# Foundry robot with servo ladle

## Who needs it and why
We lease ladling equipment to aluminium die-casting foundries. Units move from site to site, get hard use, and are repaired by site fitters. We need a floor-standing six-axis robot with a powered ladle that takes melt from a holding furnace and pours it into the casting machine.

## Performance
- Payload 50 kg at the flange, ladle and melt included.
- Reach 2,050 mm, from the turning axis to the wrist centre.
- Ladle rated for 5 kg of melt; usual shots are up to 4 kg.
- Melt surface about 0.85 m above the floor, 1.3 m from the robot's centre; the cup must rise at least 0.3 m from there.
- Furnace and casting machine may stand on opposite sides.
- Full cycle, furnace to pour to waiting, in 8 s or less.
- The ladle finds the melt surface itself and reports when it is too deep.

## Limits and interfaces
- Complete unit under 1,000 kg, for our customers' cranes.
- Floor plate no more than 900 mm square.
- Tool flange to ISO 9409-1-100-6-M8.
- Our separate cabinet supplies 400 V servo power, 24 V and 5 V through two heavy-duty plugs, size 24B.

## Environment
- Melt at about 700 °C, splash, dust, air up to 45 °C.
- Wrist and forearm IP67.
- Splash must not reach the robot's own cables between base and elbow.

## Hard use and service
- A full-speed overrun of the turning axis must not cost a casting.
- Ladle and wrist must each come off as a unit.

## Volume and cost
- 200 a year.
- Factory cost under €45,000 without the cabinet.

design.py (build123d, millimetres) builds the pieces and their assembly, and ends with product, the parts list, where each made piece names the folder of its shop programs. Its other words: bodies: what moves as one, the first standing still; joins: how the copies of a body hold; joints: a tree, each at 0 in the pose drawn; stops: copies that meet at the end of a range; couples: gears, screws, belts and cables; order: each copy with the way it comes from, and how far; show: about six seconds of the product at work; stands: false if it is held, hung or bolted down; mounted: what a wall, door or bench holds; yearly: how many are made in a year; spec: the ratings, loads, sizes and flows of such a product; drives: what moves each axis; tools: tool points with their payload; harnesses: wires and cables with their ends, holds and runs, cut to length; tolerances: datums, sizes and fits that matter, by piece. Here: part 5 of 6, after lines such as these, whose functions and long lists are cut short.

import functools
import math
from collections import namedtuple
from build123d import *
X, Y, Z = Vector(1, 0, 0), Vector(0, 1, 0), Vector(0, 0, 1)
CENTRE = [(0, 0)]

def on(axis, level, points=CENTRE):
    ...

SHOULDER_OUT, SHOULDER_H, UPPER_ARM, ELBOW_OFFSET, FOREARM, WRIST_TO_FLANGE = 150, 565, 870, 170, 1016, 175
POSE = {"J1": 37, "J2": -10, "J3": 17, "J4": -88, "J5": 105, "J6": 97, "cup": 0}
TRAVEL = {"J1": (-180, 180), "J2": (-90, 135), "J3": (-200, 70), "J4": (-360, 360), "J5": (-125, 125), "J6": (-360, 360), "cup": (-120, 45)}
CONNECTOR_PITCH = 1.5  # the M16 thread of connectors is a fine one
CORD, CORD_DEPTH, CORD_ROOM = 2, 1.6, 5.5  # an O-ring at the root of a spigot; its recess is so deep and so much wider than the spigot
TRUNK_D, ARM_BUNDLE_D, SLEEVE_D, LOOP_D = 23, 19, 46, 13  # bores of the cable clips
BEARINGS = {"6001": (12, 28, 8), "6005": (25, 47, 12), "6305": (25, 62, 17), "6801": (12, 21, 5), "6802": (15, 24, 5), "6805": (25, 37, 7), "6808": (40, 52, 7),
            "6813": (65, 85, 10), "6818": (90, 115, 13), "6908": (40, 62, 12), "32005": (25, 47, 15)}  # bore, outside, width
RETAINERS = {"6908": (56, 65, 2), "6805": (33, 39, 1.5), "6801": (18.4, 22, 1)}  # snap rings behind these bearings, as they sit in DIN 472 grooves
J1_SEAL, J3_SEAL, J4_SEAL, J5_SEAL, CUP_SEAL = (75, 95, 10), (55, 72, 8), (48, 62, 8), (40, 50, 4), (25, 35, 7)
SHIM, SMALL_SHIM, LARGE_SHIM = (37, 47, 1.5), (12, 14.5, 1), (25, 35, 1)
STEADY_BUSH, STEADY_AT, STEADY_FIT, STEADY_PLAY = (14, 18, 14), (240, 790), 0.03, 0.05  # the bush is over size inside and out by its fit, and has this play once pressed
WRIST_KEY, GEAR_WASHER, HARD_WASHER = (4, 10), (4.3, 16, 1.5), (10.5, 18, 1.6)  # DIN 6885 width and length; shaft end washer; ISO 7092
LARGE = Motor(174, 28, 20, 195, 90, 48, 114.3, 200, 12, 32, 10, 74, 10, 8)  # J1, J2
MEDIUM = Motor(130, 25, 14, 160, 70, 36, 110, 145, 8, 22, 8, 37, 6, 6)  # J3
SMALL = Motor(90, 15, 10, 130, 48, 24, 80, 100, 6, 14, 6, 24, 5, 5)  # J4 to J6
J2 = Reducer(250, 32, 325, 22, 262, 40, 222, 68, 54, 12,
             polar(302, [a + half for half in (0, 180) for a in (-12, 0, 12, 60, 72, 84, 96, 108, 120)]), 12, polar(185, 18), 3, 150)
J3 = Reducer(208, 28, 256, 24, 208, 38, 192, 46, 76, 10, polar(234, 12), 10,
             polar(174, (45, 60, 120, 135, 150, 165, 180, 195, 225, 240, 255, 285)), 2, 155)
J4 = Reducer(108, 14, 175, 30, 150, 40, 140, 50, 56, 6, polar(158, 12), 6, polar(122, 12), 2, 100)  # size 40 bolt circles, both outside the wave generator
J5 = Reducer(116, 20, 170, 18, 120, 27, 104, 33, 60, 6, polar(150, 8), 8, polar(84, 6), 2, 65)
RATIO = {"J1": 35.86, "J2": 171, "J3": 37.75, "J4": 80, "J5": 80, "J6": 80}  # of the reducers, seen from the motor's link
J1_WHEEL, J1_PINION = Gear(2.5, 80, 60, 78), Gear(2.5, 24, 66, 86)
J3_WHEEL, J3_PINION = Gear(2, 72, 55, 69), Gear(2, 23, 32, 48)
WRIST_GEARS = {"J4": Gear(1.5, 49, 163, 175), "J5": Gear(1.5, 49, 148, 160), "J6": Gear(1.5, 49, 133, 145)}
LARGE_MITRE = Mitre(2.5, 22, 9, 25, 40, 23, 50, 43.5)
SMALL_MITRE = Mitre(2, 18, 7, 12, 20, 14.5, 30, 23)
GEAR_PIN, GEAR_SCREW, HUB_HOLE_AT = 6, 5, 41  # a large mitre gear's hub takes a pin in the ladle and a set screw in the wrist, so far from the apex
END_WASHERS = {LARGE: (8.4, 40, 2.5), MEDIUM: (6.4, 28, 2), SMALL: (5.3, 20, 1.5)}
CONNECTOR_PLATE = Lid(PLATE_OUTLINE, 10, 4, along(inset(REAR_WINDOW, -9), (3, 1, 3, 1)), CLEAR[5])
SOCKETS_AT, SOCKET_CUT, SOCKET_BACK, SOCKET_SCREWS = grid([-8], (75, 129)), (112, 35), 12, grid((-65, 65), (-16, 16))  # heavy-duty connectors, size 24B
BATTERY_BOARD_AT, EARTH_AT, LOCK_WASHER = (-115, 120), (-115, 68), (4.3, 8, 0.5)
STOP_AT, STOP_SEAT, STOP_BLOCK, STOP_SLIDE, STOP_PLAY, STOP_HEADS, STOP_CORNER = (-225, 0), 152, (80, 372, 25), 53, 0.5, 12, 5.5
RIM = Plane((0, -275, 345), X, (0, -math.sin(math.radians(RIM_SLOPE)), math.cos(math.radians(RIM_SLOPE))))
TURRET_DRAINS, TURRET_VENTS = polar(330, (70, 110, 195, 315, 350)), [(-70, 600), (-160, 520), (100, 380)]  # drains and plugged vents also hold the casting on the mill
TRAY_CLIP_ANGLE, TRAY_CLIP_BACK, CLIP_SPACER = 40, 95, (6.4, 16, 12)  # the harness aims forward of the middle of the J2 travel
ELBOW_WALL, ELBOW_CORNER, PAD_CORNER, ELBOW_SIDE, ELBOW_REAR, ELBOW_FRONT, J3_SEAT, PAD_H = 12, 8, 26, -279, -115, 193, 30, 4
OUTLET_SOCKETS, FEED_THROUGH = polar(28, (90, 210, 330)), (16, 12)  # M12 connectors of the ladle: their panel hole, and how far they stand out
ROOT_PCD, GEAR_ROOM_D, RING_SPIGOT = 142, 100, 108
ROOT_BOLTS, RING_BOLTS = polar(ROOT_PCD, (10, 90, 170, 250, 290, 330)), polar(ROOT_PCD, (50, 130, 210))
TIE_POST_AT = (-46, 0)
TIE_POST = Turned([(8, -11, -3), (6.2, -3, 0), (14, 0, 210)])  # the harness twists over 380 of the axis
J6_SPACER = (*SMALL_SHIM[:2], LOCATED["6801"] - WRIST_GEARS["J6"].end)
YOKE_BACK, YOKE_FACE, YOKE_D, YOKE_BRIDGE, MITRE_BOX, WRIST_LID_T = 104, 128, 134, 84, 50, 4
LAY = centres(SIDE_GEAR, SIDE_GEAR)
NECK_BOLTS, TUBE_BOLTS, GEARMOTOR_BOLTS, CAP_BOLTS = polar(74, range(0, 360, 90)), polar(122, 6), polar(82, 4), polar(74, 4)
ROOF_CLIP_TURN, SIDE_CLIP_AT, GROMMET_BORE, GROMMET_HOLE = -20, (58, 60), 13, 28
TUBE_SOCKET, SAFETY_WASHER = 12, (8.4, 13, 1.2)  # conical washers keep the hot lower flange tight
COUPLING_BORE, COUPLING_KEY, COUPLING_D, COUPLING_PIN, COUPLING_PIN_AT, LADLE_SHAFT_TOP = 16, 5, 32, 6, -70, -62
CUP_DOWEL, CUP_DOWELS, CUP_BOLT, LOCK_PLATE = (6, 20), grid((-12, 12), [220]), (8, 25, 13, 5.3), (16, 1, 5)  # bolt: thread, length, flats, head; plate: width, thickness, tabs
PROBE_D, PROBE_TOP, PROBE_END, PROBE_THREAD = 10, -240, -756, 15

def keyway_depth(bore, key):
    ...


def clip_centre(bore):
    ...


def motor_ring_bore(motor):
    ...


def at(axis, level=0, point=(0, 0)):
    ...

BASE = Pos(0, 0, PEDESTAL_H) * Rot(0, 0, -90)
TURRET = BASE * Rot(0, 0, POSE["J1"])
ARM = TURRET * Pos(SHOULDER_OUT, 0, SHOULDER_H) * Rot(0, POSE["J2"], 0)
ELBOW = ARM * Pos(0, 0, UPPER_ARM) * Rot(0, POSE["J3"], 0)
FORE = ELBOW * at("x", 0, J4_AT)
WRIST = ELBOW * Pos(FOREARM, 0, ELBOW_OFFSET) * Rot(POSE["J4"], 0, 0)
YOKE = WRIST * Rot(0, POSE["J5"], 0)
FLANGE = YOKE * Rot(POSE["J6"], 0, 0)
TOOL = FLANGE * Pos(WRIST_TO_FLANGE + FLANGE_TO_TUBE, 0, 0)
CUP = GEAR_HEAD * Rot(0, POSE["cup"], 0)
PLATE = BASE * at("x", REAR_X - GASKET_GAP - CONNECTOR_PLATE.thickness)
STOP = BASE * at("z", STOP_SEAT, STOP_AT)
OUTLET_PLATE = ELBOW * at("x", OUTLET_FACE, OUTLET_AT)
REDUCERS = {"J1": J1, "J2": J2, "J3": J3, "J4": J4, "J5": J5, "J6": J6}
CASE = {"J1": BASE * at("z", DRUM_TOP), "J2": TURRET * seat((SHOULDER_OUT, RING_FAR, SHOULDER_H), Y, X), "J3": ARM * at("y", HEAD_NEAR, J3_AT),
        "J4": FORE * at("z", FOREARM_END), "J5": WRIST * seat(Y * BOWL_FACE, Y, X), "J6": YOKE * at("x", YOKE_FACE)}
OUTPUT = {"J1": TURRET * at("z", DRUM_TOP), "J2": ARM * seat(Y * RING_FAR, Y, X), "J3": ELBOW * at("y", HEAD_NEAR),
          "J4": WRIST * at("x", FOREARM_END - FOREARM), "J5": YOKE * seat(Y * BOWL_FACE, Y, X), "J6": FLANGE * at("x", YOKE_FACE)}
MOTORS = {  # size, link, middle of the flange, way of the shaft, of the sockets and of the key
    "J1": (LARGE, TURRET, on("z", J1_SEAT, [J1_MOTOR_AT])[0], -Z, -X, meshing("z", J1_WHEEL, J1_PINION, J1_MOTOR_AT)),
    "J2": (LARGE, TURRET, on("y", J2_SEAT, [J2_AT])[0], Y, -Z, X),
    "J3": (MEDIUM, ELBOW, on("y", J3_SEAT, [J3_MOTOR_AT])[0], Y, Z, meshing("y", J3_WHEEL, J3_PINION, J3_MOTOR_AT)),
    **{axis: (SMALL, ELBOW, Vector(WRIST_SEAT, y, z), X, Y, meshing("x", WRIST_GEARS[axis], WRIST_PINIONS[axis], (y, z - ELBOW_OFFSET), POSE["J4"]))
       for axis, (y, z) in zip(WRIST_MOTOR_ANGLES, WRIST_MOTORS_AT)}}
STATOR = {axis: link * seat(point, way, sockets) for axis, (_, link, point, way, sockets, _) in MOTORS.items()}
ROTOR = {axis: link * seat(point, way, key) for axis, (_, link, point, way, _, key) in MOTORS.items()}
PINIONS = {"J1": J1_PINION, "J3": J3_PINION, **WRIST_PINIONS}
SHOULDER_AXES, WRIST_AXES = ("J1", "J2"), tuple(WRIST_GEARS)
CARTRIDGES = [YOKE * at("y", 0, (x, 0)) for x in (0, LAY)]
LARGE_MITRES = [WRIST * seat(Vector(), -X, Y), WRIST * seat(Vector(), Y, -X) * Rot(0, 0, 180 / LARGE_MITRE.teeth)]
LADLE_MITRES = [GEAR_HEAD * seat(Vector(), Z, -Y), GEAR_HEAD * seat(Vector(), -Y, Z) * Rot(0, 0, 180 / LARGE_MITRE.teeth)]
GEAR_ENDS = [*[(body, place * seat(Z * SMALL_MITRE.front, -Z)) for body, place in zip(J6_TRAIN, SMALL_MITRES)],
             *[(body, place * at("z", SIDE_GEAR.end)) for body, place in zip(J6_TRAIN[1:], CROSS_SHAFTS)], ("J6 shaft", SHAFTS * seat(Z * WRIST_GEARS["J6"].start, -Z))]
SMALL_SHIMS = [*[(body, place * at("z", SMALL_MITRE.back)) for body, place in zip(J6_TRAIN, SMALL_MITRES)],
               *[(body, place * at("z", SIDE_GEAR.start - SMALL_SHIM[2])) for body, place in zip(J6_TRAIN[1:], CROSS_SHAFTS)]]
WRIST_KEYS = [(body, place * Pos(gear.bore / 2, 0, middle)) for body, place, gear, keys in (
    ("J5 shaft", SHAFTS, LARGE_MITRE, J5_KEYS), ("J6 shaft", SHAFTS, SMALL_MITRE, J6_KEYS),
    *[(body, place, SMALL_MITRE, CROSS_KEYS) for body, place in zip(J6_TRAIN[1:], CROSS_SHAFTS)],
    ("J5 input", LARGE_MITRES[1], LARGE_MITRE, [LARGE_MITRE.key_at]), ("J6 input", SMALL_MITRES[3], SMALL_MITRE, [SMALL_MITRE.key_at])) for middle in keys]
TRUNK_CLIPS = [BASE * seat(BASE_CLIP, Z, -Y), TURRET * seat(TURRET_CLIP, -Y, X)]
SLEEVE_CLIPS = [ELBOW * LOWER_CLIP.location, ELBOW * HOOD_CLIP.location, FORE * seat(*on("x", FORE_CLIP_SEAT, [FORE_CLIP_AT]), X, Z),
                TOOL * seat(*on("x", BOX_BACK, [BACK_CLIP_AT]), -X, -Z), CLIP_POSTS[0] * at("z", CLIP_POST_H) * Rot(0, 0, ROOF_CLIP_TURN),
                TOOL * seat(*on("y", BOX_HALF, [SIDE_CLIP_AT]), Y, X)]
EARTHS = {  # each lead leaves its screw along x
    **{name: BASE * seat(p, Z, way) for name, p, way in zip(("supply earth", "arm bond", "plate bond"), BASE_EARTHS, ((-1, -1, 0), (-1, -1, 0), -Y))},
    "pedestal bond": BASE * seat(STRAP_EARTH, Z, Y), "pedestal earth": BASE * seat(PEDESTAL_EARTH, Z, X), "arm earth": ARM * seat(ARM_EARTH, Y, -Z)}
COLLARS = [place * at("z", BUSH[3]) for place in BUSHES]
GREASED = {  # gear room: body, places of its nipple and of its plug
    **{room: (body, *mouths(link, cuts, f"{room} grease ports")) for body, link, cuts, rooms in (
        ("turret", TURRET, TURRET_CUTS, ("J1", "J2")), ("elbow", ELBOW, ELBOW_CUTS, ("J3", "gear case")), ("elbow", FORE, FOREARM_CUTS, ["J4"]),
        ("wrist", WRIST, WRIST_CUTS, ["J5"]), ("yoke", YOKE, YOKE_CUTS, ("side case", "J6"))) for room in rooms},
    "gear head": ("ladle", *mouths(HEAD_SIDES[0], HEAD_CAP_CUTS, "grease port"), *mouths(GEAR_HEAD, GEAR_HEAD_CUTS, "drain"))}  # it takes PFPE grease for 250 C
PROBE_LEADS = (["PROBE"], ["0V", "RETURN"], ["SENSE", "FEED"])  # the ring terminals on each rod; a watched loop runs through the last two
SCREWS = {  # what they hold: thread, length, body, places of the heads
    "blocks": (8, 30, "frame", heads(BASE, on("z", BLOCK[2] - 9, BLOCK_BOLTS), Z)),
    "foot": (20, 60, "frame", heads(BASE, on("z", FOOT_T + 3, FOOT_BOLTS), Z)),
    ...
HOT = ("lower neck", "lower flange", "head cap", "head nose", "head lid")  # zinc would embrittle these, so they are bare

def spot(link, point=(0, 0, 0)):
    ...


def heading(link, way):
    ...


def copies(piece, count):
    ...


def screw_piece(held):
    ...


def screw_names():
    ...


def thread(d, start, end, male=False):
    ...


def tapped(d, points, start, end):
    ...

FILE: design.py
SCREWS_OF = screw_names()
YELLOW, BLACK, PALE, SLATE, SILVER = "#e8bd12 paint", "#232321 paint", "#b3ada0 paint", "#5f6462 paint", "#b5adb5 paint"
S235, C45, CRMO, GEAR_STEEL, STAINLESS = "mild steel S235", "steel C45", "alloy steel 42CrMo4", "case-hardening steel 16MnCr5", "stainless steel 304"
IRON, DUCTILE, A356, ALU_PLATE, ALU_SHEET, NBR = "cast iron", "ductile iron", "aluminium A356", "aluminium 6061-T6", "aluminium 5052-H32", "rubber NBR"
MADE = {
    (S235, PALE): ["Pedestal floor", "Pedestal wall", "Pedestal top", "Locating block"],
    (IRON, BLACK): ["Base"],
    (DUCTILE, YELLOW): ["Turret"],  # its dog takes the blow of the J1 stop
    (IRON, YELLOW): ["Upper arm"],
    (IRON, "#7d7c80 paint"): ["Cup"],
    (A356, YELLOW): ["Shoulder cover", "Cable cover", "Elbow housing", "Side lid", "Rear lid", "Forearm", "Wrist housing", "Wrist yoke"],  # the foundry supplies the links solution treated and aged, T6; not listed as a step
    (ALU_SHEET, YELLOW): ["Window lid", "Arm lid", "Wrist lid"],
    (S235, "zinc steel"): ["Base lid", "Connector plate", "Tie post", "Clip post", "Outlet plate", "Crush tube"],
    (S235, YELLOW): ["Cover floor"],
    (NBR, "black rubber"): ["Base gasket", "Connector gasket", "Shoulder gasket", "Side gasket", "Rear gasket", "Wrist gasket",
                            "Duct gasket", "Cover gasket", "Window gasket", "Arm gasket"],
    (C45, "steel"): ["Wrist spacer", "Gear spacer", "Bearing sleeve", "Tool flange"],
    (C45, "blackened steel"): ["J1 cable pipe", "J3 cable pipe", "Bearing ring", "Wrist cap", "Stop block"],
    (CRMO, "blackened steel"): ["Stop pin", "Elbow stop pin"],
    (ALU_PLATE, BLACK): ["Adapter", "Mount plate"],
    (ALU_SHEET, BLACK): ["Rating plate"],
    (CRMO, "steel"): ["J4 shaft", "J5 shaft", "J6 shaft", "J5 stub shaft", "J6 stub shaft", "Cross shaft", "Ladle shaft", "Cup shaft", "Coupling"],
    (GEAR_STEEL, "steel"): [*(f"{axis} pinion" for axis in PINIONS), *(f"{axis} gear" for axis in WRIST_AXES), "Side gear"],
    (ALU_PLATE, "aluminium"): ["Cable outlet", "Box gusset", "Tube flange", "Ladle tube", "Probe arm", "Probe bar", "Probe leg"],
    ("phenolic laminate", "#2a2320 plastic"): ["Heat break"],
    (S235, SLATE): ["Box wrap", "Box lid"],
    (ALU_PLATE, SLATE): ["Box back", "Box floor", "Box top"],
    (ALU_PLATE, SILVER): ["Tube neck"],
    (IRON, SILVER): ["Gear head", "Head cap", "Head nose", "Head neck"],  # iron keeps the bearings' fits over the melt; the paint is a silicone one
    (S235, SILVER): ["Head lid"],
    (STAINLESS, "stainless steel"): ["Cup bracket", "Lock plate", "Probe collar", "Probe rod", "Probe cap"],
    (STAINLESS, BLACK): ["Probe tip"],
    ("FR4", "green plastic"): ["Battery board", "Probe board"]}
PIECES = {name: {"folder": name.lower().replace(" ", "_"), "material": material, "finish": finish} for (material, finish), names in MADE.items() for name in names}
PIECES["Tie post"]["threads"] = [thread(8, Z * TIE_POST.outer[0][2], Z * TIE_POST.outer[0][1], male=True)]
PIECES["Elbow housing"]["threads"] = [thread(8, *on("y", J3_SEAT, [TIE_POST_AT]), *on("y", J3_SEAT + 14, [TIE_POST_AT]))]
PIECES["Lock plate"]["set"] = True
PIECES["Probe rod"]["threads"] = [thread(PROBE_D, Z * (end + way * PROBE_THREAD), Z * end, male=True) for end, way in ((PROBE_END, 1), (PROBE_TOP, -1))]
PIECES["Probe tip"]["threads"] = tapped(PROBE_D, CENTRE, PROBE_THREAD, -3)
PIECES["Probe cap"]["threads"] = tapped(PROBE_D, CENTRE, -PROBE_THREAD, 3)

for axis, name, grams in (  # grams of case, output and input
        ("J1", "hollow two-stage cycloidal reducer with centre gear and angular-contact main bearings, RV-200C class, 1960 N m", (17000, 38600, 4500)),
        ("J2", "two-stage cycloidal reducer 171:1 with input gear and angular-contact main bearings, RV-320E class, 3136 N m", (14300, 30000, 1300)),
        ("J3", "hollow two-stage cycloidal reducer with centre gear and angular-contact main bearings, RV-120C class, 1176 N m", (6200, 13300, 2200)),
        # The wrist units are catalogue gear sets in housings that their maker builds to order
        ("J4", "hollow high-torque strain wave reducer unit size 40, 80:1, with splined hub and crossed roller bearing, 268 N m, 675 peak", (3000, 4200, 500)),
        ("J5", "high-torque strain wave reducer unit size 40, 80:1, with input shaft and crossed roller bearing, 268 N m, 675 peak", (2400, 2000, 700)),
        ("J6", "high-torque strain wave reducer unit size 32, 80:1, with input shaft and crossed roller bearing, 153 N m, 395 peak", (1200, 2000, 250))):
    unit = REDUCERS[axis]
    for part, finish, weight in zip(("case", "output", "input"), ("blackened steel", "blackened steel", "steel"), grams):
        PIECES[f"{axis} reducer {part}"] = {"bought": name, "material": "steel", "finish": finish, "grams": weight}
    if unit in (J2, J4):
        PIECES[f"{axis} reducer case"]["threads"] = tapped(unit.case_screw, unit.case_bolts, 0, unit.flange)
    PIECES[f"{axis} reducer output"]["threads"] = tapped(unit.out_screw, unit.out_bolts, unit.out, unit.out - 2.5 * unit.out_screw)
    for part, bore in (("case", unit.pilot + 3), ("output", unit.out_ring)):
        PIECES[f"{axis} {part} O-ring"] = {"bought": f"ORING {bore}x{unit.cord}", "material": "rubber FKM"}
PIECES["J6 reducer input"]["threads"] = tapped(4, CENTRE, *(SMALL_MITRE.front + 0.5 + LAY - YOKE_FACE + depth for depth in (0, 10)))
for piece, motor, name, grams in (  # grams of stator with brake, rotor and encoder
        ("Shoulder motor", LARGE, "AC servo motor 400 V 4.5 kW 22 N m 5000 rpm, 174 square, with 24 V brake and absolute encoder", (21000, 7500, 500)),
        ("Elbow motor", MEDIUM, "AC servo motor 400 V 2.5 kW 12 N m 4000 rpm, 130 square, with 24 V brake and absolute encoder", (9800, 3200, 400)),
        ("Wrist motor", SMALL, "AC servo motor 400 V 1 kW 4 N m 5000 rpm, 90 square, with 24 V brake and absolute encoder", (3500, 1200, 200))):
    for part, finish, weight in zip(("", " rotor", " encoder"), (BLACK, "steel", "#c0281e plastic"), grams):
        PIECES[piece + part] = {"bought": name, "material": "steel", "finish": finish, "grams": weight}
    PIECES[f"{piece} rotor"]["threads"] = tapped(motor.end_screw, CENTRE, motor.reach, motor.reach - 2.8 * motor.end_screw)
    PIECES[f"{piece} O-ring"] = {"bought": f"ORING {motor_ring_bore(motor)}x2", "material": "rubber FKM"}
    PIECES[f"{piece} washer"] = {"bought": "shaft end washer {} x {} x {}".format(*END_WASHERS[motor]), "material": "steel", "finish": "blackened steel"}
for number, sizes in BEARINGS.items():
    kind = {"32005": "heat-stabilised tapered roller bearing", "6005": "heat-stabilised (S2, C4) shielded ball bearing"}.get(number, "ball bearing")
    for part in ("inner", "outer"):
        name = f"BEARING {number}" if number in ("6001", "6801", "6802", "6805") else "{} {}, {} x {} x {}".format(kind, number, *sizes)
        PIECES[f"Bearing {number} {part}"] = {"bought": name, "material": "steel", "finish": "steel"}
PIECES |= {
    **{screw_piece(held): {"bought": f"ISO4762 M{d}x{length}", "finish": "steel" if held in HOT else "zinc steel" if d <= 8 else "blackened steel"} for held, (d, length, *_) in SCREWS.items()},
    **{f"{axis} retaining ring": {"bought": f"snap ring (circlip) for a {BEARINGS[number][1]} bore, {thick} thick", "material": "spring steel", "finish": "steel", "flexible": True}
       for axis, (number, (*_, thick)) in zip(WRIST_AXES, RETAINERS.items())},
    **{f"{axis} lip seal": {"bought": "radial lip seal {} x {} x {} FKM".format(*seal), "material": "rubber FKM", "finish": "black rubber"}
       for axis, seal in (("J1", J1_SEAL), ("J3", J3_SEAL), ("J4", J4_SEAL), ("J5", J5_SEAL))},
    **{f"{place} O-ring": {"bought": f"ORING {bore}x{CORD}", "material": "rubber FKM"}
       for place, bore in (("J1 pipe", J1_SEAL[0]), ("J3 pipe", J3_SEAL[0]), ("Gear room", GEAR_ROOM_D), ("Forearm", RING_SPIGOT), ("Wrist cap", J5.hole))},
    **{piece: {"bought": f"padded cable clip DIN 3016, {bore} mm", "material": "steel", "finish": "zinc steel"}
       for piece, bore in (("Trunk clip", TRUNK_D), ("Arm clip", ARM_BUNDLE_D), ("Sleeve clip", SLEEVE_D), ("Loop clip", LOOP_D))},
    **{piece: {"bought": "AC servo gear motor 400 V 400 W with 24 V brake, absolute encoder and planetary gearbox 100:1", "material": "steel", "finish": finish, "grams": grams}
       for piece, finish, grams in (("Cup motor", BLACK, 3200), ("Cup motor output", "steel", 300))},
    **{piece: {"bought": f"stock Zerol mitre bevel gear, hardened, teeth and bore ground, module {mitre.module}, {mitre.teeth} teeth, with {more}", "material": "steel", "finish": "steel"}
       for piece, mitre, more in (("Large mitre gear", LARGE_MITRE, "keyway and set screw thread"), ("Small mitre gear", SMALL_MITRE, "keyway"), ("Ladle mitre gear", LARGE_MITRE, "pin hole"))},
    "Gear pin": {"bought": f"ISO2338 {GEAR_PIN}x{LARGE_MITRE.hub}"},
    **{piece: {"bought": "precision shim ring {} x {} x {}".format(*sizes), "material": "steel", "finish": "steel"}  # packs picked to set play and mesh, drawn as one ring
       for piece, sizes in (("Shim", SHIM), ("Small shim", SMALL_SHIM), ("Large shim", LARGE_SHIM))},
    "Wrist key": {"bought": "parallel key DIN 6885 A {0} x {0} x {1}".format(*WRIST_KEY), "material": "steel", "finish": "steel"},
    "Gear washer": {"bought": "shaft end washer {} x {} x {}".format(*GEAR_WASHER), "material": "steel", "finish": "blackened steel"},
    "Hard washer": {"bought": "hardened washer 300 HV, {} x {} x {}".format(*HARD_WASHER), "material": "steel", "finish": "blackened steel"},
    "Gear screw": {"bought": f"ISO4026 M{GEAR_SCREW}x{GEAR_SCREW}"}, "Box dowel": {"bought": "ISO2338 6x20"}, "Coupling pin": {"bought": f"ISO2338 {COUPLING_PIN}x{COUPLING_D}"},
    "J6 spacer": {"bought": "spacer {} x {} x {}".format(*J6_SPACER), "material": "steel", "finish": "steel"},
    "Safety washer": {"bought": "ribbed conical safety washer {} x {} x {}, heat-resisting".format(*SAFETY_WASHER), "material": "spring steel", "finish": "steel"},  # drawn pressed flat
    "Cup bolt": {"bought": "hexagon bolt ISO 4017 M{} x {}, heat-resisting steel 1.4923, unplated".format(*CUP_BOLT), "material": "steel", "finish": "steel",
                 "threads": [thread(CUP_BOLT[0], (0, 0, 0), (0, 0, -CUP_BOLT[1]), male=True)]},
    "Cup dowel": {"bought": "ISO2338 {}x{}".format(*CUP_DOWEL), "material": STAINLESS, "finish": "stainless steel"},
    "Elbow buffer": {"bought": "polyurethane buffer sleeve 32 x 50 x 40, 90 Shore A", "material": "rubber", "finish": "black rubber"},
    "Hub seal": {"bought": "V-ring axial lip seal VL-250, for shafts of 235 to 265", "material": "rubber NBR", "finish": "black rubber"},
    "Outlet socket": {"bought": "M12 bulkhead feed-through connector IP67, screened; one each of power 6-pole 630 V, 8-pole and 5-pole", "material": "brass", "finish": "chrome", "grams": 30,
                      "threads": [thread(FEED_THROUGH[0], (0, 0, 0), (0, 0, 10), male=True) | {"pitch": CONNECTOR_PITCH}]},
    "Socket nut": {"bought": "lock nut M16 x 1.5", "material": "brass", "finish": "chrome", "threads": [thread(FEED_THROUGH[0], (0, 0, 0), (0, 0, 3)) | {"pitch": CONNECTOR_PITCH}]},
    "Steady bush": {"bought": "oil-impregnated plain bearing bush ISO 2795 {} x {} x {}".format(*STEADY_BUSH), "material": "sintered bronze", "finish": "bronze"},  # the pair raise the J6 shaft's whirling speed to 8000 rpm; it runs at 4730
    "Cup shaft seal": {"bought": "graphite seal ring 25 x 35 x 7", "material": "graphite", "finish": "black plastic", "grams": 6},
    "Foot washer": {"bought": "ISO7089 M20"}, "Vent plug": {"bought": "ISO4026 M10x12"}, "Grease plug": {"bought": "ISO4026 M6x8"}, "Drain plug": {"bought": "ISO4026 M12x12"},
    "Collar screw": {"bought": "ISO4026 M5x5"}, "Flange dowel": {"bought": "ISO2338 8x28"}, "Cup pin": {"bought": "ISO2338 8x40"},
    "Earth lock washer": {"bought": "serrated lock washer DIN 6798 A 4.3", "material": "spring steel", "finish": "zinc steel"},
    "Bond washer": {"bought": "serrated lock washer DIN 6798 A 6.4", "material": "spring steel", "finish": "zinc steel"},
    "Weld nut": {"bought": "weld nut DIN 929 M6", "material": "steel", "finish": SLATE, "threads": tapped(6, CENTRE, 0, 5)},
    "Eyebolt": {"bought": "swivel eyebolt M16 x 24, working load at least 600 kg at 45 degrees", "material": "steel", "finish": "blackened steel",
                "threads": [thread(16, (0, 0, 0), (0, 0, -24), male=True)]},
    "Grease nipple": {"bought": "grease nipple DIN 71412 A M6", "material": "steel", "finish": "zinc steel", "threads": [thread(6, (0, 0, 0), (0, 0, -6), male=True)]},
    "Bumper": {"bought": "rubber stop buffer 44 x 26 with M10 stud", "material": "rubber", "finish": "black rubber", "grams": 70, "threads": [thread(10, (0, 0, 0), (0, 0, -12), male=True)]},
    "Power socket": {"bought": "heavy-duty bulkhead socket size 24B, 46 crimp contacts and PE, 16 A 500 V", "material": "aluminium", "finish": "grey paint", "grams": 400},
    "Signal socket": {"bought": "heavy-duty EMC bulkhead socket size 24B, 64 crimp contacts, 10 A 250 V", "material": "aluminium", "finish": "grey paint", "grams": 350},
    "Battery box": {"bought": "panel battery box with four 1.5 V D cells, 6 V, with leads", "material": "ABS", "finish": "black plastic", "grams": 680},
    "Clip spacer": {"bought": "spacer {} x {} x {}".format(*CLIP_SPACER), "material": "steel", "finish": "zinc steel"},
    "Board spacer": {"bought": "spacer 3.2 x 6 x 6", "material": "PA6", "finish": "white plastic"},
    "Grommet": {"bought": f"slit sealing cable grommet {GROMMET_BORE} x {GROMMET_HOLE}", "material": "silicone", "finish": "black rubber"},
    "Probe bush": {"bought": "steatite insulating bush 10 x 16 x 19", "material": "ceramic", "finish": "white plastic", "grams": 8}}
PIECES["Large mitre gear"]["threads"] = [thread(GEAR_SCREW, *((r, 0, HUB_HOLE_AT) for r in (LARGE_MITRE.hub / 2, keyway_depth(LARGE_MITRE.bore, WRIST_KEY[0]))))]


# ---------------------------------------------------------------- motion
def firsts(*pieces):
    return [f"{piece}-1" for piece in pieces]


MOTOR_OF = {"J1": ("Shoulder motor", 1), "J2": ("Shoulder motor", 2), "J3": ("Elbow motor", 1), "J4": ("Wrist motor", 1), "J5": ("Wrist motor", 2), "J6": ("Wrist motor", 3)}


def motor_part(axis, part=""):
    return "{0}{2}-{1}".format(*MOTOR_OF[axis], part and " " + part)


def stators(*axes):
    return [motor_part(axis, part) for axis in axes for part in ("", "encoder", "O-ring")]


HARD_WASHERS = copies("Hard washer", len(RING_BOLTS + ROOT_BOLTS + J3.out_bolts))
RING_WASHERS, ROOT_WASHERS, J3_WASHERS = HARD_WASHERS[:len(RING_BOLTS)], HARD_WASHERS[len(RING_BOLTS):-len(J3.out_bolts)], HARD_WASHERS[-len(J3.out_bolts):]
BOND_WASHERS, SAFETY_WASHERS = copies("Bond washer", len(EARTHS)), copies("Safety washer", len(TUBE_BOLTS))
BODIES = {
    "frame": ["Base-1"],
    "stop pin": ["Stop pin-1"],
    "turret": [*firsts("Turret", "J1 lip seal", "Shoulder gasket", "Shoulder cover", "Duct gasket", "Cover floor", "Cover gasket", "Cable cover", "Clip spacer", "Arm clip"),
               "Trunk clip-2", *copies("Bumper", 2), *copies("Vent plug", len(TURRET_VENTS)), *stators(*SHOULDER_AXES)],
    "upper arm": [*firsts("Upper arm", "Hub seal", "Window gasket", "Window lid", "Arm gasket", "Arm lid", "J3 cable pipe", "J3 pipe O-ring"), "Arm clip-2", "Arm clip-3", BOND_WASHERS[-1]],
    "elbow": [*firsts("Elbow housing", "J3 lip seal", "Tie post", "Side gasket", "Side lid", "Rear gasket", "Rear lid", "Outlet plate", "Cable outlet",
                      "Elbow stop pin", "Elbow buffer", "Bearing ring", "J4 retaining ring", "Forearm", "Gear room O-ring", "Forearm O-ring"),
              *copies("J4 lip seal", 2), *copies("Sleeve clip", 3), *copies("Outlet socket", 3), *copies("Socket nut", 3), *HARD_WASHERS, *stators("J3", *WRIST_AXES)],
    "wrist": [*firsts("Wrist housing", "Wrist spacer", "Bearing sleeve", "Loop clip"), "Clip post-2"],
    "yoke": [*firsts("Wrist yoke", "J5 lip seal", "Wrist cap O-ring", "Wrist cap", "Wrist gasket", "Wrist lid"), "Bearing sleeve-2", "Loop clip-2"],
    "ladle": [*firsts("Tool flange", "Flange dowel", "Heat break", "Adapter", "Box back", "Box floor", "Box top", "Box wrap", "Box lid", "Grommet", "Clip post", "Cup motor",
                      "Probe board", "Ladle tube", "Gear head", "Head lid", "Head cap", "Head nose", "Cup shaft seal", "Probe arm", "Probe bar", "Probe leg"),
              *firsts("Mount plate", "Box dowel", "Rating plate", "Weld nut", "Tube neck", "Head neck"), *copies("Box gusset", 2), *SAFETY_WASHERS,
              *copies("Sleeve clip", 6)[3:], *copies("Board spacer", 8)[4:], *copies("Tube flange", 2), *copies("Probe bush", 6),
              *copies("Probe collar", 6), *copies("Collar screw", 6), *copies("Probe rod", 3), *copies("Probe tip", 3), *copies("Probe cap", 3), *copies("Shim", 2)],
    "cup": [*firsts("Cup shaft", "Cup bracket", "Cup pin", "Cup", "Lock plate"), *copies("Cup dowel", 2), *copies("Cup bolt", 2), "Ladle mitre gear-2", "Gear pin-2"],
    "J1 centre gear": ["J1 reducer input-1"],
    "J2 rotor": [motor_part("J2", "rotor"), "J2 reducer input-1"],
    "J3 centre gear": ["J3 reducer input-1"],
    **{f"{axis} rotor": [motor_part(axis, "rotor"), motor_part(axis, "washer"), f"{axis} pinion-1"] for axis in PINIONS},
    "J4 shaft": firsts("J4 shaft", "J4 gear", "J5 retaining ring", "J4 reducer input"),
    "J5 shaft": firsts("J5 shaft", "J5 gear", "J6 retaining ring", "J5 stub shaft", "Large mitre gear", "Large shim", "Gear screw") + copies("Steady bush", 2),
    "J6 shaft": firsts("J6 shaft", "J6 gear", "J6 spacer", "J6 stub shaft", "Small mitre gear"),
    "J5 input": ["J5 reducer input-1", "Large mitre gear-2", "Large shim-2", "Gear screw-2"],
    "cross shaft": ["Cross shaft-1", "Side gear-1", "Small mitre gear-2"],
    "lay shaft": ["Cross shaft-2", "Side gear-2", "Small mitre gear-3"],
    "J6 input": ["J6 reducer input-1", "Small mitre gear-4"],
    "ladle shaft": firsts("Ladle shaft", "Coupling", "Coupling pin", "Cup motor output", "Gear spacer", "Ladle mitre gear", "Gear pin")}
LINKS = ["frame", "turret", "upper arm", "elbow", "wrist", "yoke", "ladle", "cup"]
for axis, fixed, moving in zip(REDUCERS, LINKS, LINKS[1:]):
    BODIES[fixed] += firsts(f"{axis} reducer case", f"{axis} case O-ring")
    BODIES[moving] += firsts(f"{axis} reducer output", f"{axis} output O-ring")
for held, (_, _, body, _) in SCREWS.items():
    BODIES[body] += SCREWS_OF[held]
for piece, listed in (("Gear washer", GEAR_ENDS), ("Small shim", SMALL_SHIMS), ("Wrist key", WRIST_KEYS), ("Grease nipple", GREASED.values()), ("Grease plug", GREASED.values())):
    for copy, (body, *_) in zip(copies(piece, len(listed)), listed):
        BODIES[body].append(copy)

WALLS = copies("Pedestal wall", 4)
JOINS = [
    *[[wall, plate, "weld"] for wall, beside in zip(WALLS, WALLS[1:] + WALLS[:1]) for plate in ("Pedestal floor-1", "Pedestal top-1", beside)],  # MAG
    *[[a, b, "weld"] for a, b in (("Tube flange-1", "Ladle tube-1"), ("Tube flange-2", "Ladle tube-1"), ("Probe arm-1", "Ladle tube-1"),
                                  ("Probe bar-1", "Probe arm-1"), ("Probe leg-1", "Probe bar-1"))],  # TIG
    ["Weld nut-1", "Box wrap-1", "weld"],  # projection
    ["Rating plate-1", "Box wrap-1", "glue"],
    *[[f"{axis} gear-1", f"{axis} shaft-1", "press"] for axis in WRIST_AXES],
    *[[gear, shaft, "press"] for gear, shaft in zip(copies("Large mitre gear", 2), firsts("J5 stub shaft", "J5 reducer input"))],
    *[[part, shaft, "press"] for piece in ("Ladle mitre gear", "Gear pin") for part, shaft in zip(copies(piece, 2), firsts("Ladle shaft", "Cup shaft"))],
    *[[gear, shaft, "press"] for gear, shaft in zip(copies("Small mitre gear", 4), ("J6 stub shaft-1", "Cross shaft-1", "Cross shaft-2", "J6 reducer input-1"))],
    *[[a, b, "press"] for a, b in (
        ("Side gear-1", "Cross shaft-1"), ("Side gear-2", "Cross shaft-2"), ("J5 lip seal-1", "Wrist yoke-1"), ("Bearing sleeve-1", "Wrist housing-1"),
        ("Bearing sleeve-2", "Wrist yoke-1"), ("J1 lip seal-1", "Turret-1"), ("J3 lip seal-1", "Elbow housing-1"), ("J4 lip seal-1", "Bearing ring-1"),
        ("Cup shaft seal-1", "Head nose-1"), ("Flange dowel-1", "Tool flange-1"), ("Cup pin-1", "Cup bracket-1"), ("Cup pin-1", "Cup shaft-1"),
        ("Grommet-1", "Box top-1"), ("Steady bush-1", "J5 shaft-1"), ("Steady bush-2", "J5 shaft-1"), ("J4 lip seal-2", "Forearm-1"), ("Hub seal-1", "Upper arm-1"),
        ("Box dowel-1", "Box back-1"), ("Elbow stop pin-1", "Elbow housing-1"), ("Elbow buffer-1", "Elbow stop pin-1"),
        ("Cup dowel-1", "Cup bracket-1"), ("Cup dowel-2", "Cup bracket-1"), ("Coupling pin-1", "Coupling-1"), ("Coupling pin-1", "Ladle shaft-1"))]]
# These outer rings slide in: the tube's flanges, the mitre gears or a retaining ring shut them in, or they float; retaining compound holds the thin one that locates the J6 stub
RING_JOINS = dict.fromkeys([*copies("Bearing 6005 outer", 2), *copies("Bearing 6001 outer", 4)[::2], "Bearing 6801 outer-1", "Bearing 6802 outer-1", "Bearing 6808 outer-2"])
RING_JOINS["Bearing 6801 outer-2"] = "glue"
# Turret and elbow go on over the centre gears, where nothing can back a press: these journals are a push fit, wetted with retaining compound
RING_JOINS |= dict.fromkeys(["Bearing 6818 inner-1", "Bearing 6813 inner-1"], "glue")

for number, k, shaft, housing in (
        ("6818", 1, "J1 reducer input-1", "Turret-1"), ("6813", 1, "J3 reducer input-1", "Elbow housing-1"), ("6908", 1, "J4 shaft-1", "Bearing ring-1"),
        ("6805", 1, "J5 shaft-1", "J4 gear-1"), ("6305", 1, "J5 stub shaft-1", "Wrist housing-1"), ("6801", 1, "J6 shaft-1", "J5 shaft-1"),
        ("6801", 2, "J6 stub shaft-1", "J5 stub shaft-1"), ("6802", 1, "J6 stub shaft-1", "J5 stub shaft-1"),
        ("6808", 1, "Bearing sleeve-1", "Wrist yoke-1"), ("6808", 2, "J5 stub shaft-1", "Wrist spacer-1"),
        *[("6001", k + 1, f"Cross shaft-{k // 2 + 1}", f"Bearing sleeve-{k // 2 + 1}") for k in range(4)],
        ("6005", 1, "Ladle shaft-1", "Tube neck-1"), ("6005", 2, "Ladle shaft-1", "Head neck-1"),
        ("32005", 1, "Cup shaft-1", "Head cap-1"), ("32005", 2, "Cup shaft-1", "Head nose-1")):
    for part, holder in (("inner", shaft), ("outer", housing)):
        copy = f"Bearing {number} {part}-{k}"
        next(members for members in BODIES.values() if holder in members).append(copy)
        if join := RING_JOINS.get(copy, "press"):
            JOINS.append([copy, holder, join])


def hinge(name, fixed, moving, link, way):
    return {"name": name, "type": "hinge", "on": fixed, "moves": moving, "at": spot(link), "axis": heading(link, way)}


def couple(follows, drive, ratio, follower, driver, **more):
    return {"follows": follows, "drive": drive, "ratio": ratio, "between": [follower, driver], **more}


AXES = zip(POSE, LINKS, LINKS[1:], (OUTPUT["J1"], ARM, ELBOW, WRIST, YOKE, FLANGE * Pos(X * WRIST_TO_FLANGE), CUP), (Z, Y, Y, X, Y, X, Y))
JOINTS = [hinge(name, *rest) | {"range": [end - POSE[name] for end in TRAVEL[name]]} for name, *rest in AXES]
JOINTS += [hinge(body, fixed, body, link, way) for body, fixed, link, way in (
    ("J1 centre gear", "turret", OUTPUT["J1"], Z), ("J1 rotor", "turret", ROTOR["J1"], -Z), ("J2 rotor", "turret", ROTOR["J2"], Z),
    ("J3 centre gear", "elbow", OUTPUT["J3"], -Z), ("J3 rotor", "elbow", ROTOR["J3"], Z),
    ("J4 shaft", "elbow", CASE["J4"], Z), ("J5 shaft", "wrist", WRIST, X), ("J6 shaft", "wrist", WRIST, X),
    *[(f"{axis} rotor", "elbow", ROTOR[axis], Z) for axis in WRIST_AXES],
    ("J5 input", "wrist", CASE["J5"], Z), ("cross shaft", "wrist", CARTRIDGES[0], Z), ("lay shaft", "yoke", CARTRIDGES[1], Z),
    ("J6 input", "yoke", CASE["J6"], Z), ("ladle shaft", "ladle", TOOL, Z))]
JOINTS.append(hinge("stop pin", "frame", "stop pin", STOP, Y) | {"type": "slide", "range": [-STOP_SLIDE, STOP_SLIDE]})
STOPS = [{"joint": "stop pin", "at": end, "between": ["Stop pin-1", tube]} for end, tube in zip((STOP_SLIDE, -STOP_SLIDE), copies("Crush tube", 2))]
# The wrist is a differential: the J5 motor also turns with J4, the J6 motor with J4 and J5. A couple gives only its own axis' share
COUPLES = [
    *[couple(body, axis, sense * RATIO[axis], f"{axis} reducer input-1", f"{axis} reducer output-1", unit=True) for axis, body, sense in (
        ("J1", "J1 centre gear", -1), ("J2", "J2 rotor", 1), ("J3", "J3 centre gear", -1), ("J4", "J4 shaft", -1), ("J5", "J5 input", -1), ("J6", "J6 input", -1))],
    *[couple(f"{axis} rotor", f"{axis} centre gear", -wheel.teeth / PINIONS[axis].teeth, f"{axis} pinion-1", f"{axis} reducer input-1")
      for axis, wheel in (("J1", J1_WHEEL), ("J3", J3_WHEEL))],
    couple("J5 shaft", "J5 input", 1, "Large mitre gear-1", "Large mitre gear-2"),
    couple("lay shaft", "J6 input", -1, "Small mitre gear-3", "Small mitre gear-4"),
    couple("cross shaft", "lay shaft", -1, "Side gear-1", "Side gear-2"),
    couple("J6 shaft", "cross shaft", 1, "Small mitre gear-1", "Small mitre gear-2"),
    *[couple(f"{axis} rotor", f"{axis} shaft", -WRIST_GEARS[axis].teeth / PINIONS[axis].teeth, f"{axis} pinion-1", f"{axis} gear-1") for axis in WRIST_AXES],
    couple("ladle shaft", "cup", 1, "Ladle mitre gear-1", "Ladle mitre gear-2")]
DRIVES = [{"joint": axis, "by": [motor_part(axis), motor_part(axis, "rotor")], "rated": rated, "peak": peak, "speed": speed, "brake": True, **more}
          for axis, rated, peak, speed, more in (("J1", 1750, 4900, 175, {}), ("J2", 3000, 7800, 175, {}), ("J3", 1130, 2940, 175, {}), ("J4", 206, 430, 250, {}),
                                                 ("J5", 206, 430, 250, {"with": "J4"}), ("J6", 150, 250, 355, {"with": "J5"}))]
DRIVES.append({"joint": "cup", "by": ["Cup motor-1", "Cup motor output-1"], "rated": 30, "peak": 40, "speed": 90, "brake": True})  # the amplifier holds it to what the mitre gears bear


# ---------------------------------------------------------------- order of assembly
def put(names, link=None, way=Z, travel=60):
    step = {"put": [names] if isinstance(names, str) else names}
    return step if link is None else step | {"from": heading(link, way), "travel": travel}


def fasten(held, part=slice(None), clear=5):
    d, length, _, places = SCREWS[held]
    return put(SCREWS_OF[held][part], places[part][0], Z, length + clear)


def fasten_round(held, link):
    """Screws that stand between two flanges come in from the side, then along their axes."""
    _, length, _, places = SCREWS[held]
    aside = [(link.inverse() * place).position for place in places]
    return [{"put": [name], "path": [[(length + 1) * v for v in heading(place, Z)], [60 * v for v in heading(link, (p.X, p.Y, 0))]]}
            for name, place, p in zip(SCREWS_OF[held], places, aside)]


def fit_washers(names, points, link=FORE):
    return [put(name, link, (*p, 0), 20) for name, p in zip(names, points)]


def bench(name, steps, link, way, travel):
    """A group that is built aside and then brought in."""
    return [{"group": name, "steps": steps}, put("@" + name, link, way, travel)]


def bearing(number, k=1):
    return [f"Bearing {number} inner-{k}", f"Bearing {number} outer-{k}"]


def reducer(axis):
    return firsts(*(f"{axis} reducer {part}" for part in ("case", "output", "input")))


def fit_ports(*rooms, travel=15):
    return [put(f"{piece}-{list(GREASED).index(room) + 1}", place, Z, travel) for room in rooms for piece, place in zip(("Grease nipple", "Grease plug"), GREASED[room][1:])]


def fit_gear(gear, k, key):
    """Shim, key, gear, washer and screw at the k-th shaft end of the J6 train."""
    place = GEAR_ENDS[k - 1][1]
    return [put(f"Small shim-{k}", place, Z, 25), fit_key(key), put(gear, place, Z, 25), put(f"Gear washer-{k}", place, Z, 15), fasten(f"gear end {k}")]


def fit_key(k):
    return put(f"Wrist key-{k}", WRIST_KEYS[k - 1][1], X, 5)


def fit_large_mitre(k, key):
    place = LARGE_MITRES[k - 1]
    return [put(f"Large shim-{k}", place, -Z, 40), fit_key(key), put(f"Large mitre gear-{k}", place, -Z, 40), put(f"Gear screw-{k}", place, X, 10)]


def fit_reducer(axis, travel, mitre=()):
    steps = [put(reducer(axis)), put(f"{axis} case O-ring-1", CASE[axis], -Z, 70), *mitre]
    return [*bench(f"{axis} reducer", steps, CASE[axis], Z, travel), fasten(f"{axis} case"), put(f"{axis} output O-ring-1", CASE[axis], Z, 90)]


def fit_motor(axis, travel):
    steps = [put([motor_part(axis, part) for part in ("", "rotor", "encoder")]), put(motor_part(axis, "O-ring"), STATOR[axis], Z, 90)]
    if axis in PINIONS:
        steps += [put(f"{axis} pinion-1", STATOR[axis], Z, 80), put(motor_part(axis, "washer"), STATOR[axis], Z, 20), fasten(f"{axis} pinion")]
    return bench(f"{axis} motor", steps, STATOR[axis], -Z, travel)


def cartridge(k):
    place = CARTRIDGES[k - 1]
    return bench(f"cartridge {k}", [
        put(f"Bearing sleeve-{k}"), put(bearing("6001", 2 * k - 1), place, -Z, 20), put(f"Cross shaft-{k}", place, Z, 70), put(bearing("6001", 2 * k), place, Z, 40),
        *fit_gear(f"Small mitre gear-{k + 1}", k + 1, 2 * k + 2)], place, Z, 100)


def fit_located(axis, number):
    return [put(bearing(number), FORE, -Z, 30), put(f"{axis} retaining ring-1", FORE, -Z, 30)]


FOREARM_STEPS = [
    put("Bearing ring-1"), put("J4 lip seal-1", FORE), put("Forearm O-ring-1", FORE, Z, 20), put("Gear room O-ring-1", FORE, -Z, 20), *fit_located("J4", "6908"),
    put("J4 shaft-1", FORE, Z, 100), put("J4 gear-1", FORE, -Z, 40), *fit_located("J5", "6805"),
    *bench("J5 shaft", [put("J5 shaft-1"), put("Steady bush-1", FORE, -Z, 120), put("Steady bush-2", FORE, Z, 120)], FORE, Z, 700), put("J5 gear-1", FORE, -Z, 40),
    *bench("J6 shaft", [put("J6 shaft-1"), put(bearing("6801"), FORE, -Z, 30)], FORE, -Z, 780), *[put(name, FORE, -Z, 30) for name in firsts("J6 retaining ring", "J6 spacer")],
    fit_key(2), put("J6 gear-1", FORE, -Z, 30), put("Gear washer-7", FORE, -Z, 15), fasten("gear end 7"),
    *bench("forearm tube", [put("Forearm-1"), *fit_ports("J4")], FORE, Z, 670), *fit_washers(RING_WASHERS, RING_BOLTS), *fasten_round("ring", FORE), put("J4 lip seal-2", FORE, Z, 140)]
WRIST_STEPS = [
    put("Wrist housing-1"), *fit_ports("J5"),
    *bench("stub shafts", [put("J5 stub shaft-1"), put(bearing("6808", 2), FORE, -Z, 30), put(bearing("6305"), FORE), *fit_large_mitre(1, 1), put(bearing("6801", 2), FORE),
                           *bench("J6 stub", [put("J6 stub shaft-1"), put(bearing("6802"), FORE, Z, 90)], FORE, -Z, 140), *fit_gear("Small mitre gear-1", 1, 3),
                           put("Wrist spacer-1", FORE, -Z, 90)], FORE, -Z, 160),
    *bench("J4 reducer", [put(reducer("J4")), put("J4 case O-ring-1", FORE, -Z, 30), put("J4 output O-ring-1", FORE, Z, 20)], FORE, -Z, 20), *fasten_round("J4 output", FORE),
    *fit_reducer("J5", 60, fit_large_mitre(2, 8)),
    *bench("yoke", [put("Wrist yoke-1"), put("J5 lip seal-1", YOKE, -Y, 50), *fit_ports("side case", "J6", travel=50)], YOKE, X, 170),
    put("Wrist cap O-ring-1", YOKE, Y, 20), put("Wrist cap-1", YOKE, Y, 30), fasten("J5 output"), put(bearing("6808"), YOKE, -Y, 50), *cartridge(1), *cartridge(2),
    *fit_gear("Side gear-1", 5, 5), *fit_gear("Side gear-2", 6, 7),
    put("Wrist gasket-1", YOKE, -Y, 20), put("Wrist lid-1", YOKE, -Y, 20), fasten("wrist lid"),
    *fit_reducer("J6", 60, fit_gear("Small mitre gear-4", 4, 9)), put("Tool flange-1", FLANGE, X, 20), fasten("J6 output")]
TUBE_STEPS = [
    put("Ladle tube-1"), put("Tube flange-1", TOOL), put("Tube flange-2", TOOL, -Z), put("Probe arm-1", TOOL, Y), put("Probe bar-1", TOOL, Y), put("Probe leg-1", TOOL, -X),
    put(copies("Probe bush", 3), TOOL, Z, 30), put(copies("Probe bush", 6)[3:], TOOL, -Z, 30), put(copies("Probe rod", 3), TOOL, Z, 330),
    put(copies("Probe collar", 3), TOOL, Z, 230), put(copies("Probe collar", 6)[3:], TOOL, -Z, 290), put(copies("Collar screw", 6), COLLARS[0], X, 10),
    put(copies("Probe tip", 3), TOOL, -Z, 30), put(copies("Probe cap", 3), TOOL, Z, 30), fasten("terminals")]
GEAR_HEAD_STEPS = [
    put("Gear head-1"), put("Head lid-1", TOOL, -Z, 20), fasten("head lid"),
    *bench("cap", [put("Head cap-1"), put("Shim-1", TOOL, -Y, 30), put(bearing("32005"), TOOL, -Y, 30)], TOOL, Y, 30), fasten("head cap"),
    *bench("cup shaft", [put("Cup shaft-1"), put("Ladle mitre gear-2", TOOL, -Y, 150), put("Gear pin-2", LADLE_MITRES[1], X),
                         put(bearing("32005", 2), TOOL, -Y, 120)], TOOL, -Y, 120),
    put("Head nose-1", TOOL, -Y, 130), fasten("head nose"), put("Cup shaft seal-1", TOOL, -Y, 70), put("Cup bracket-1", TOOL, -Y), put("Cup pin-1", CUP, X), *fit_ports("gear head"),
    *bench("ladle shaft", [put("Ladle shaft-1"), put(bearing("6005", 2), TOOL, -Z, 80), put("Shim-2", TOOL, -Z, 80), put("Gear spacer-1", TOOL, -Z, 80),
                           put("Head neck-1", TOOL, -Z, 80), put("Ladle mitre gear-1", TOOL, -Z, 40), put("Gear pin-1", LADLE_MITRES[0], X, 100)], TOOL, Z, 50), fasten("lower neck"),
    *bench("tube", TUBE_STEPS, TOOL, Z, 780), *fit_washers(SAFETY_WASHERS, TUBE_BOLTS, TOOL), *fasten_round("lower flange", TOOL),
    put(bearing("6005"), TOOL, Z, 40), put("Coupling-1", TOOL, Z, 30), put("Coupling pin-1", TOOL, Y, 40)]
LADLE_STEPS = [
    put("Box back-1"), put("Box dowel-1", TOOL, -X, 20), put(copies("Box gusset", 2), TOOL, X, 20), fasten("gusset backs"),
    put("Box floor-1", TOOL, -Z, 20), fasten("box floor"), fasten("gusset feet"), put("Tube neck-1", TOOL, -Z, 20), fasten("upper neck"),
    *bench("gear head", GEAR_HEAD_STEPS, TOOL, -Z, 60), *fasten_round("upper flange", TOOL),
    put(["Cup motor-1", "Cup motor output-1"], TOOL, Z, 250), fasten("gear motor"),
    put(copies("Board spacer", 8)[4:], TOOL, Z, 20), put("Probe board-1", TOOL, Z, 20), fasten("probe board"),
    put("Box top-1", TOOL, Z, 20), fasten("box top"), put("Clip post-1", TOOL, Z, 20), put("Sleeve clip-5", TOOL, Z, 20), fasten("box clip"),
    put("Sleeve clip-4", TOOL, -X, 20), fasten("back clip"),
    put(copies("Cup dowel", 2), CUP, Z, 20), put("Cup-1", CUP, Z, 170), put("Lock plate-1", CUP, Z, 20), put(copies("Cup bolt", 2), CUP, Z, 30)]
ORDER = [
    put("Pedestal floor-1"), *[put(wall, BASE, Z, 400) for wall in WALLS], put("Pedestal top-1", BASE), put(copies("Locating block", 2), BASE), fasten("blocks"),
    put("Base-1", BASE), put(copies("Foot washer", 4), BASE), fasten("foot"), put(copies("Eyebolt", 4), BASE), put("Trunk clip-1", BASE, Z, 170), fasten("base clip"),
    put("Stop pin-1", BASE), put("Stop block-1", BASE), fasten("stop"), put(copies("Crush tube", 2), BASE), fasten("crush tubes", clear=30),
    put("Drain plug-1", BASE, Y, 20), put(BOND_WASHERS[:-1], BASE, Z, 170), fasten("base earths"), put("Connector gasket-1", BASE, -X, 20),
    *bench("connector plate", [put("Connector plate-1"), put(firsts("Power socket", "Signal socket", "Battery box"), PLATE, -Z, 20), fasten("sockets"),
                               put("Earth lock washer-1", PLATE, Z, 10), fasten("earth"),
                               put(copies("Board spacer", 4), PLATE, Z, 20), put("Battery board-1", PLATE, Z, 20), fasten("battery board")], BASE, -X, 40),
    fasten("connector plate"), put("J1 pipe O-ring-1", BASE, Z, 100), put("J1 cable pipe-1", BASE, Z, 100), fasten("J1 pipe"), *fit_reducer("J1", 190),
    *bench("turret", [put("Turret-1"), put("J1 lip seal-1", TURRET, -Z, 140), put(bearing("6818"), TURRET, -Z, 140)], TURRET, Z, 150), fasten("J1 output"),
    put("Bumper-1", TURRET, X, 20), put("Bumper-2", TURRET, Z, 20), put(copies("Vent plug", len(TURRET_VENTS)), TURRET, Y, 20),
    *fit_ports("J1", "J2"), *fit_reducer("J2", 200), put("Trunk clip-2", TURRET, -Y, 300), fasten("turret clip"), put("Upper arm-1", ARM, Y, 170), fasten("J2 output"),
    *fit_motor("J2", 330), fasten("J2 motor"), *fit_motor("J1", 480), fasten("J1 motor"),
    put(["Arm clip-2", "Arm clip-3"], ARM, Y, 90), fasten("arm clips"), put(BOND_WASHERS[-1], ARM, Y, 90), fasten("arm earth"),
    put("J3 pipe O-ring-1", ARM, -Y), put("J3 cable pipe-1", ARM, -Y), fasten("J3 pipe"), *fit_reducer("J3", 150),
    *bench("elbow", [put("Elbow housing-1"), put("J3 lip seal-1", ELBOW, Y, 80), put(bearing("6813"), ELBOW, Y, 80),
                     *bench("elbow stop", [put("Elbow stop pin-1"), put("Elbow buffer-1", ELBOW, -Y, 130)], ELBOW, Y, 80)], ELBOW, -Y, 100), put(J3_WASHERS, ELBOW, -Y, 340), fasten("J3 output"),
    put("Tie post-1", ELBOW, -Y, 340), *fit_motor("J3", 380), fasten("J3 motor"), *fit_ports("J3", "gear case"),
    *bench("forearm", FOREARM_STEPS, FORE, Z, 90), *fit_washers(ROOT_WASHERS, ROOT_BOLTS), *fasten_round("forearm", FORE),
    *bench("wrist", WRIST_STEPS, FORE, Z, 120), *fasten_round("J4 case", FORE),
    put("Clip post-2", WRIST, -Y, 20), put("Loop clip-1", WRIST, -Y, 20), fasten("wrist clip"), put("Loop clip-2", YOKE, -Y, 20), fasten("yoke clip"),
    *[step for axis in WRIST_AXES for step in fit_motor(axis, 310)], fasten("wrist motors"),
    *bench("outlet plate", [put("Outlet plate-1"), put(copies("Outlet socket", 3), ELBOW, -X, 20), put(copies("Socket nut", 3), ELBOW, X, 20)], ELBOW, X, 20),
    *[step for k, place in enumerate(SLEEVE_CLIPS[:3]) for step in (put(f"Sleeve clip-{k + 1}", place, Z, 20), fasten("elbow clips", slice(k, k + 1)))],
    put(["Hub seal-1", "Duct gasket-1"], TURRET, Y, 20), put("Cover floor-1", TURRET, Y, 20), fasten("cover floor"),
    put("Clip spacer-1", TURRET, Y, 20), put("Arm clip-1", TURRET, Y, 20), fasten("cover clip"),
    put("Cover gasket-1", TURRET, Y), put("Cable cover-1", TURRET, Y), fasten("cable cover"), fasten("cover rim"),
    put(["Window gasket-1", "Arm gasket-1"], ARM, Y, 20), put(["Window lid-1", "Arm lid-1"], ARM, Y, 20), fasten("arm lids"),
    put("Flange dowel-1", TOOL, X, 20), put("Heat break-1", TOOL, X, 30), put("Adapter-1", TOOL, X, 40), fasten("adapter"), put("Mount plate-1", TOOL, X, 30), fasten("mount plate"),
    *bench("ladle", LADLE_STEPS, TOOL, X, 20), *fasten_round("ladle", FLANGE * at("x")), put("Grommet-1", TOOL, Z, 20), put("Cable outlet-1", ELBOW, X, 80), fasten("outlet", clear=115),
    put("Base gasket-1", BASE, Z, 20), put("Base lid-1", BASE, Z, 20), fasten("base lid"),
    put("Shoulder gasket-1", TURRET, RIM.z_dir, 230), put("Shoulder cover-1", TURRET, RIM.z_dir, 230), fasten("shoulder cover"),
    put("Side gasket-1", ELBOW, -Y, 20), put("Side lid-1", ELBOW, -Y, 20), fasten("side lid"),
    put("Rear gasket-1", ELBOW, -X, 40), put("Rear lid-1", ELBOW, -X, 40), fasten("rear lid"),
    *bench("box wrap", [put("Box wrap-1"), put("Weld nut-1", TOOL, -Y, 160), put("Rating plate-1", TOOL, X, 10)], TOOL, X, 190), fasten("box wrap", slice(4, None)),
    put("Sleeve clip-6", TOOL, Y, 20), fasten("side clip"), put("Box lid-1", TOOL, -Y, 20), fasten("box wrap", slice(4))]


# ---------------------------------------------------------------- wiring
# The cabinet is left out; every lead ends at the two sockets on the base.
# Rails: 400 V three-phase from seven servo amplifiers (J1, J2 14 A, J3 8 A, J4 to J6 3 A, cup 1.5 A; three times that for seconds), by the power socket;
#   24 V from seven brake outputs (1.2, 0.8, 0.5, 0.3 A), in the motor leads; 5 V 0.15 A for each encoder and 24 V 20 mA for the probes, by the signal socket;
#   6 V from the battery box through the battery board, which keeps the encoders' counts by a pair of its own in each cable, also with the cabinet unplugged.
# Each motor and brake has a lead of its own from its amplifier, each encoder a screened cable to its amplifier's input. The probe board's two outputs go to the
#   controller's inputs: LEVEL rises at the melt; CLEAR is high in health, and falls if the ladle is too deep, or a probe's lead, the fuse or the supply fails.
#   The stop buttons on cabinet and pendant open the contactors of the amplifiers and brake outputs, and the brakes close by springs.
# The power socket's leading PE contact goes to a screw of its own in the base; from there leads bond the connector plate, the pedestal and the upper arm.
#   Turret, elbow and ladle are bonded by the PE cores of the motors that are screwed to their bare machined faces.
# Each screen's drain wire has a contact of its own at both ends, and the pairs stay twisted up to the signal socket. The ladle's harness plugs in at the elbow's outlet.
def port(copy, by, link, mouth, out, row=None, leave=None, **more):
    ways = {key: heading(link, way) for key, way in (("out", out), ("row", row), ("exit", leave)) if way is not None}
    return {"on": copy, "by": by, "at": spot(link, mouth), **ways, **more}


def hold(link, point, way, **by):
    return {**by, "at": spot(link, point), "along": heading(link, way)}


def clipped(piece, places, bore):
    return {f"{piece} {k + 1}": hold(place, clip_centre(bore), Y, by=f"{piece.capitalize()} clip-{k + 1}") for k, place in enumerate(places)}


def contacts(copy, centre, count, earthed=False):
    """The crimp contacts in the back of a bulkhead socket, twelve in a row, and the PE terminal at the insert's end."""
    places = {str(k + 1): (8 * (k % 12 - 5.5), 7.5 * (k // 12 - 1.5)) for k in range(count)} | ({"PE": (52, 0)} if earthed else {})
    return port(copy, "ferrule", PLATE, (*centre, SOCKET_BACK), Z, pins={pin: spot(PLATE * Pos(*centre), (*p, SOCKET_BACK)) for pin, p in places.items()})


def covered(cover, *via):
    return {"via": list(via), "cover": cover}


def led(link, *points):
    return [spot(link, p) for p in points]


FOIL, PROBE_FORK = "white conduit 34", (-108, 160, -320)
LOOP = "grey sleeve"  # at the wrist, a close and supple sleeve of the same cloth
LEADS = {"J1": (2.5, 14, 1.2), "J2": (2.5, 14, 1.2), "J3": (1.5, 8, 0.8), **{axis: (0.75, 3, 0.5) for axis in WRIST_AXES}, "cup": (0.5, 1.5, 0.3)}  # mm2, motor and brake amps
PLUG_KINDS = {LARGE: ("M23 6", "M12 8"), MEDIUM: ("M17 6", "M12 8"), SMALL: ("Mini-Fit 2x3", "Micro-Fit 2x4")}
LADLE_PLUGS = {"motor": "M12 power 6", "encoder": "M12 8", "probes": "M12 5"}
# Contacts of U, V, W, PE and the brake pair: the leading PE contact is the third of an M23 5+PE insert, and the last of an M17 5+PE or an M-coded M12
MOTOR_PINS = {"M23 6": (1, 2, 6, 3, 4, 5), "M17 6": (1, 2, 3, 6, 4, 5), "M12 power 6": (1, 2, 3, 6, 4, 5), "Mini-Fit 2x3": (1, 2, 3, 4, 5, 6)}
SENSOR_PINS = {"+24V": 1, "CLEAR": 2, "0V": 3, "LEVEL": 4, "SCREEN": 5}  # A-coded M12, IEC 60947-5-2
THICK_CORES = dict.fromkeys(("cup_5V", "cup_0V"), 0.25)  # mm2: the supply pair of the longest encoder lead
PROBE_NETS = [net for nets in PROBE_LEADS for net in nets]
PROBE_CORES = [("LEVEL", "black", 0.02), ("0V", "blue", 0.02), ("CLEAR", "white", 0.02), ("+24V", "brown", 0.02), ("SCREEN", "grey", 0)]


def outlet_ports(level, out):
    return {f"outlet {use}": port(f"Outlet socket-{k + 1}", by, OUTLET_PLATE, (*OUTLET_SOCKETS[k], level), out) for k, (use, by) in enumerate(LADLE_PLUGS.items())}


def motor_cores(axis):
    """Phases, earth and brake, each with its contact in the motor's plug."""
    size, amps, brake = LEADS[axis]
    pins = MOTOR_PINS[PLUG_KINDS[MOTORS[axis][0]][0] if axis in MOTORS else LADLE_PLUGS["motor"]]
    cores = [("U", size, "red", amps), ("V", size, "white", amps), ("W", size, "black", amps), ("PE", size, "green-yellow", 0), ("B+", 0.5, "brown", brake), ("B-", 0.5, "blue", brake)]
    return [(net if net == "PE" else f"{axis}_{net}", pin, *rest) for pin, (net, *rest) in zip(pins, cores)]


def motor_wires(axis, start, before, end):
    """Single wires inside the earthed castings, from the pins that follow the first so many."""
    return [[net, f"{start}.{before + n + 1}", f"{end}.{pin}", f"{mm2} mm2 {colour} PTFE flex", load] for n, (net, pin, mm2, colour, load) in enumerate(motor_cores(axis))]


def servo_cable(axis, start, end):
    """A sheathed cable for outside them; the brake pair has a screen of its own, and both screens end on the plugs' earthed shells."""
    return {"kind": f"6x{LEADS[axis][0]} screened 600 V servo robot cable", "from": start, "to": end,
            "cores": [[net, str(pin), str(pin), colour, load] for net, pin, _, colour, load in motor_cores(axis)]}


def encoder_cores(axis):
    own = (("5V", "red", 0.15), ("0V", "blue", 0.15), ("D+", "green", 0.02), ("D-", "yellow", 0.02), ("BAT", "pink", 0.001))
    return [(f"{axis}_{net}", colour, load) for net, colour, load in own] + [("0V", "black", 0.001), PROBE_CORES[-1]]


def screened(cores, start, before, end):
    pin = lambda plug, net, n: str(SENSOR_PINS[net] if plug == "outlet probes" else n + 1)
    return {"kind": f"{len(cores)}x0.14 screened twisted-pair robot cable", "from": start, "to": end,
            "cores": [[net, pin(start, net, before + n), pin(end, net, n), f"{colour} {THICK_CORES[net]} mm2" if net in THICK_CORES else colour, load]
                      for n, (net, colour, load) in enumerate(cores)]}


EARTH_ENDS = {name: port(screw, "ring M6", place, Vector(), X, Z) for (name, place), screw in zip(EARTHS.items(), SCREWS_OF["base earths"] + SCREWS_OF["arm earth"])}
STRAP = ("pedestal bond", "pedestal earth")
ARM_ENDS = {
    **{name: end for name, end in EARTH_ENDS.items() if name not in STRAP},
    "power": contacts("Power socket-1", SOCKETS_AT[1], 42, earthed=True), "signal": contacts("Signal socket-1", SOCKETS_AT[0], 40),
    "earth": port(SCREWS_OF["earth"][0], "ring M4", PLATE, (*EARTH_AT, CONNECTOR_PLATE.thickness), X, Z),
    "battery out": {"board": "Battery board-1", "ref": "J2"},
    "jackets": hold(TRUNK_CLIPS[0], clip_centre(TRUNK_D) - Y * 30, Y, by="strip"), **outlet_ports(-FEED_THROUGH[1], -Z)}
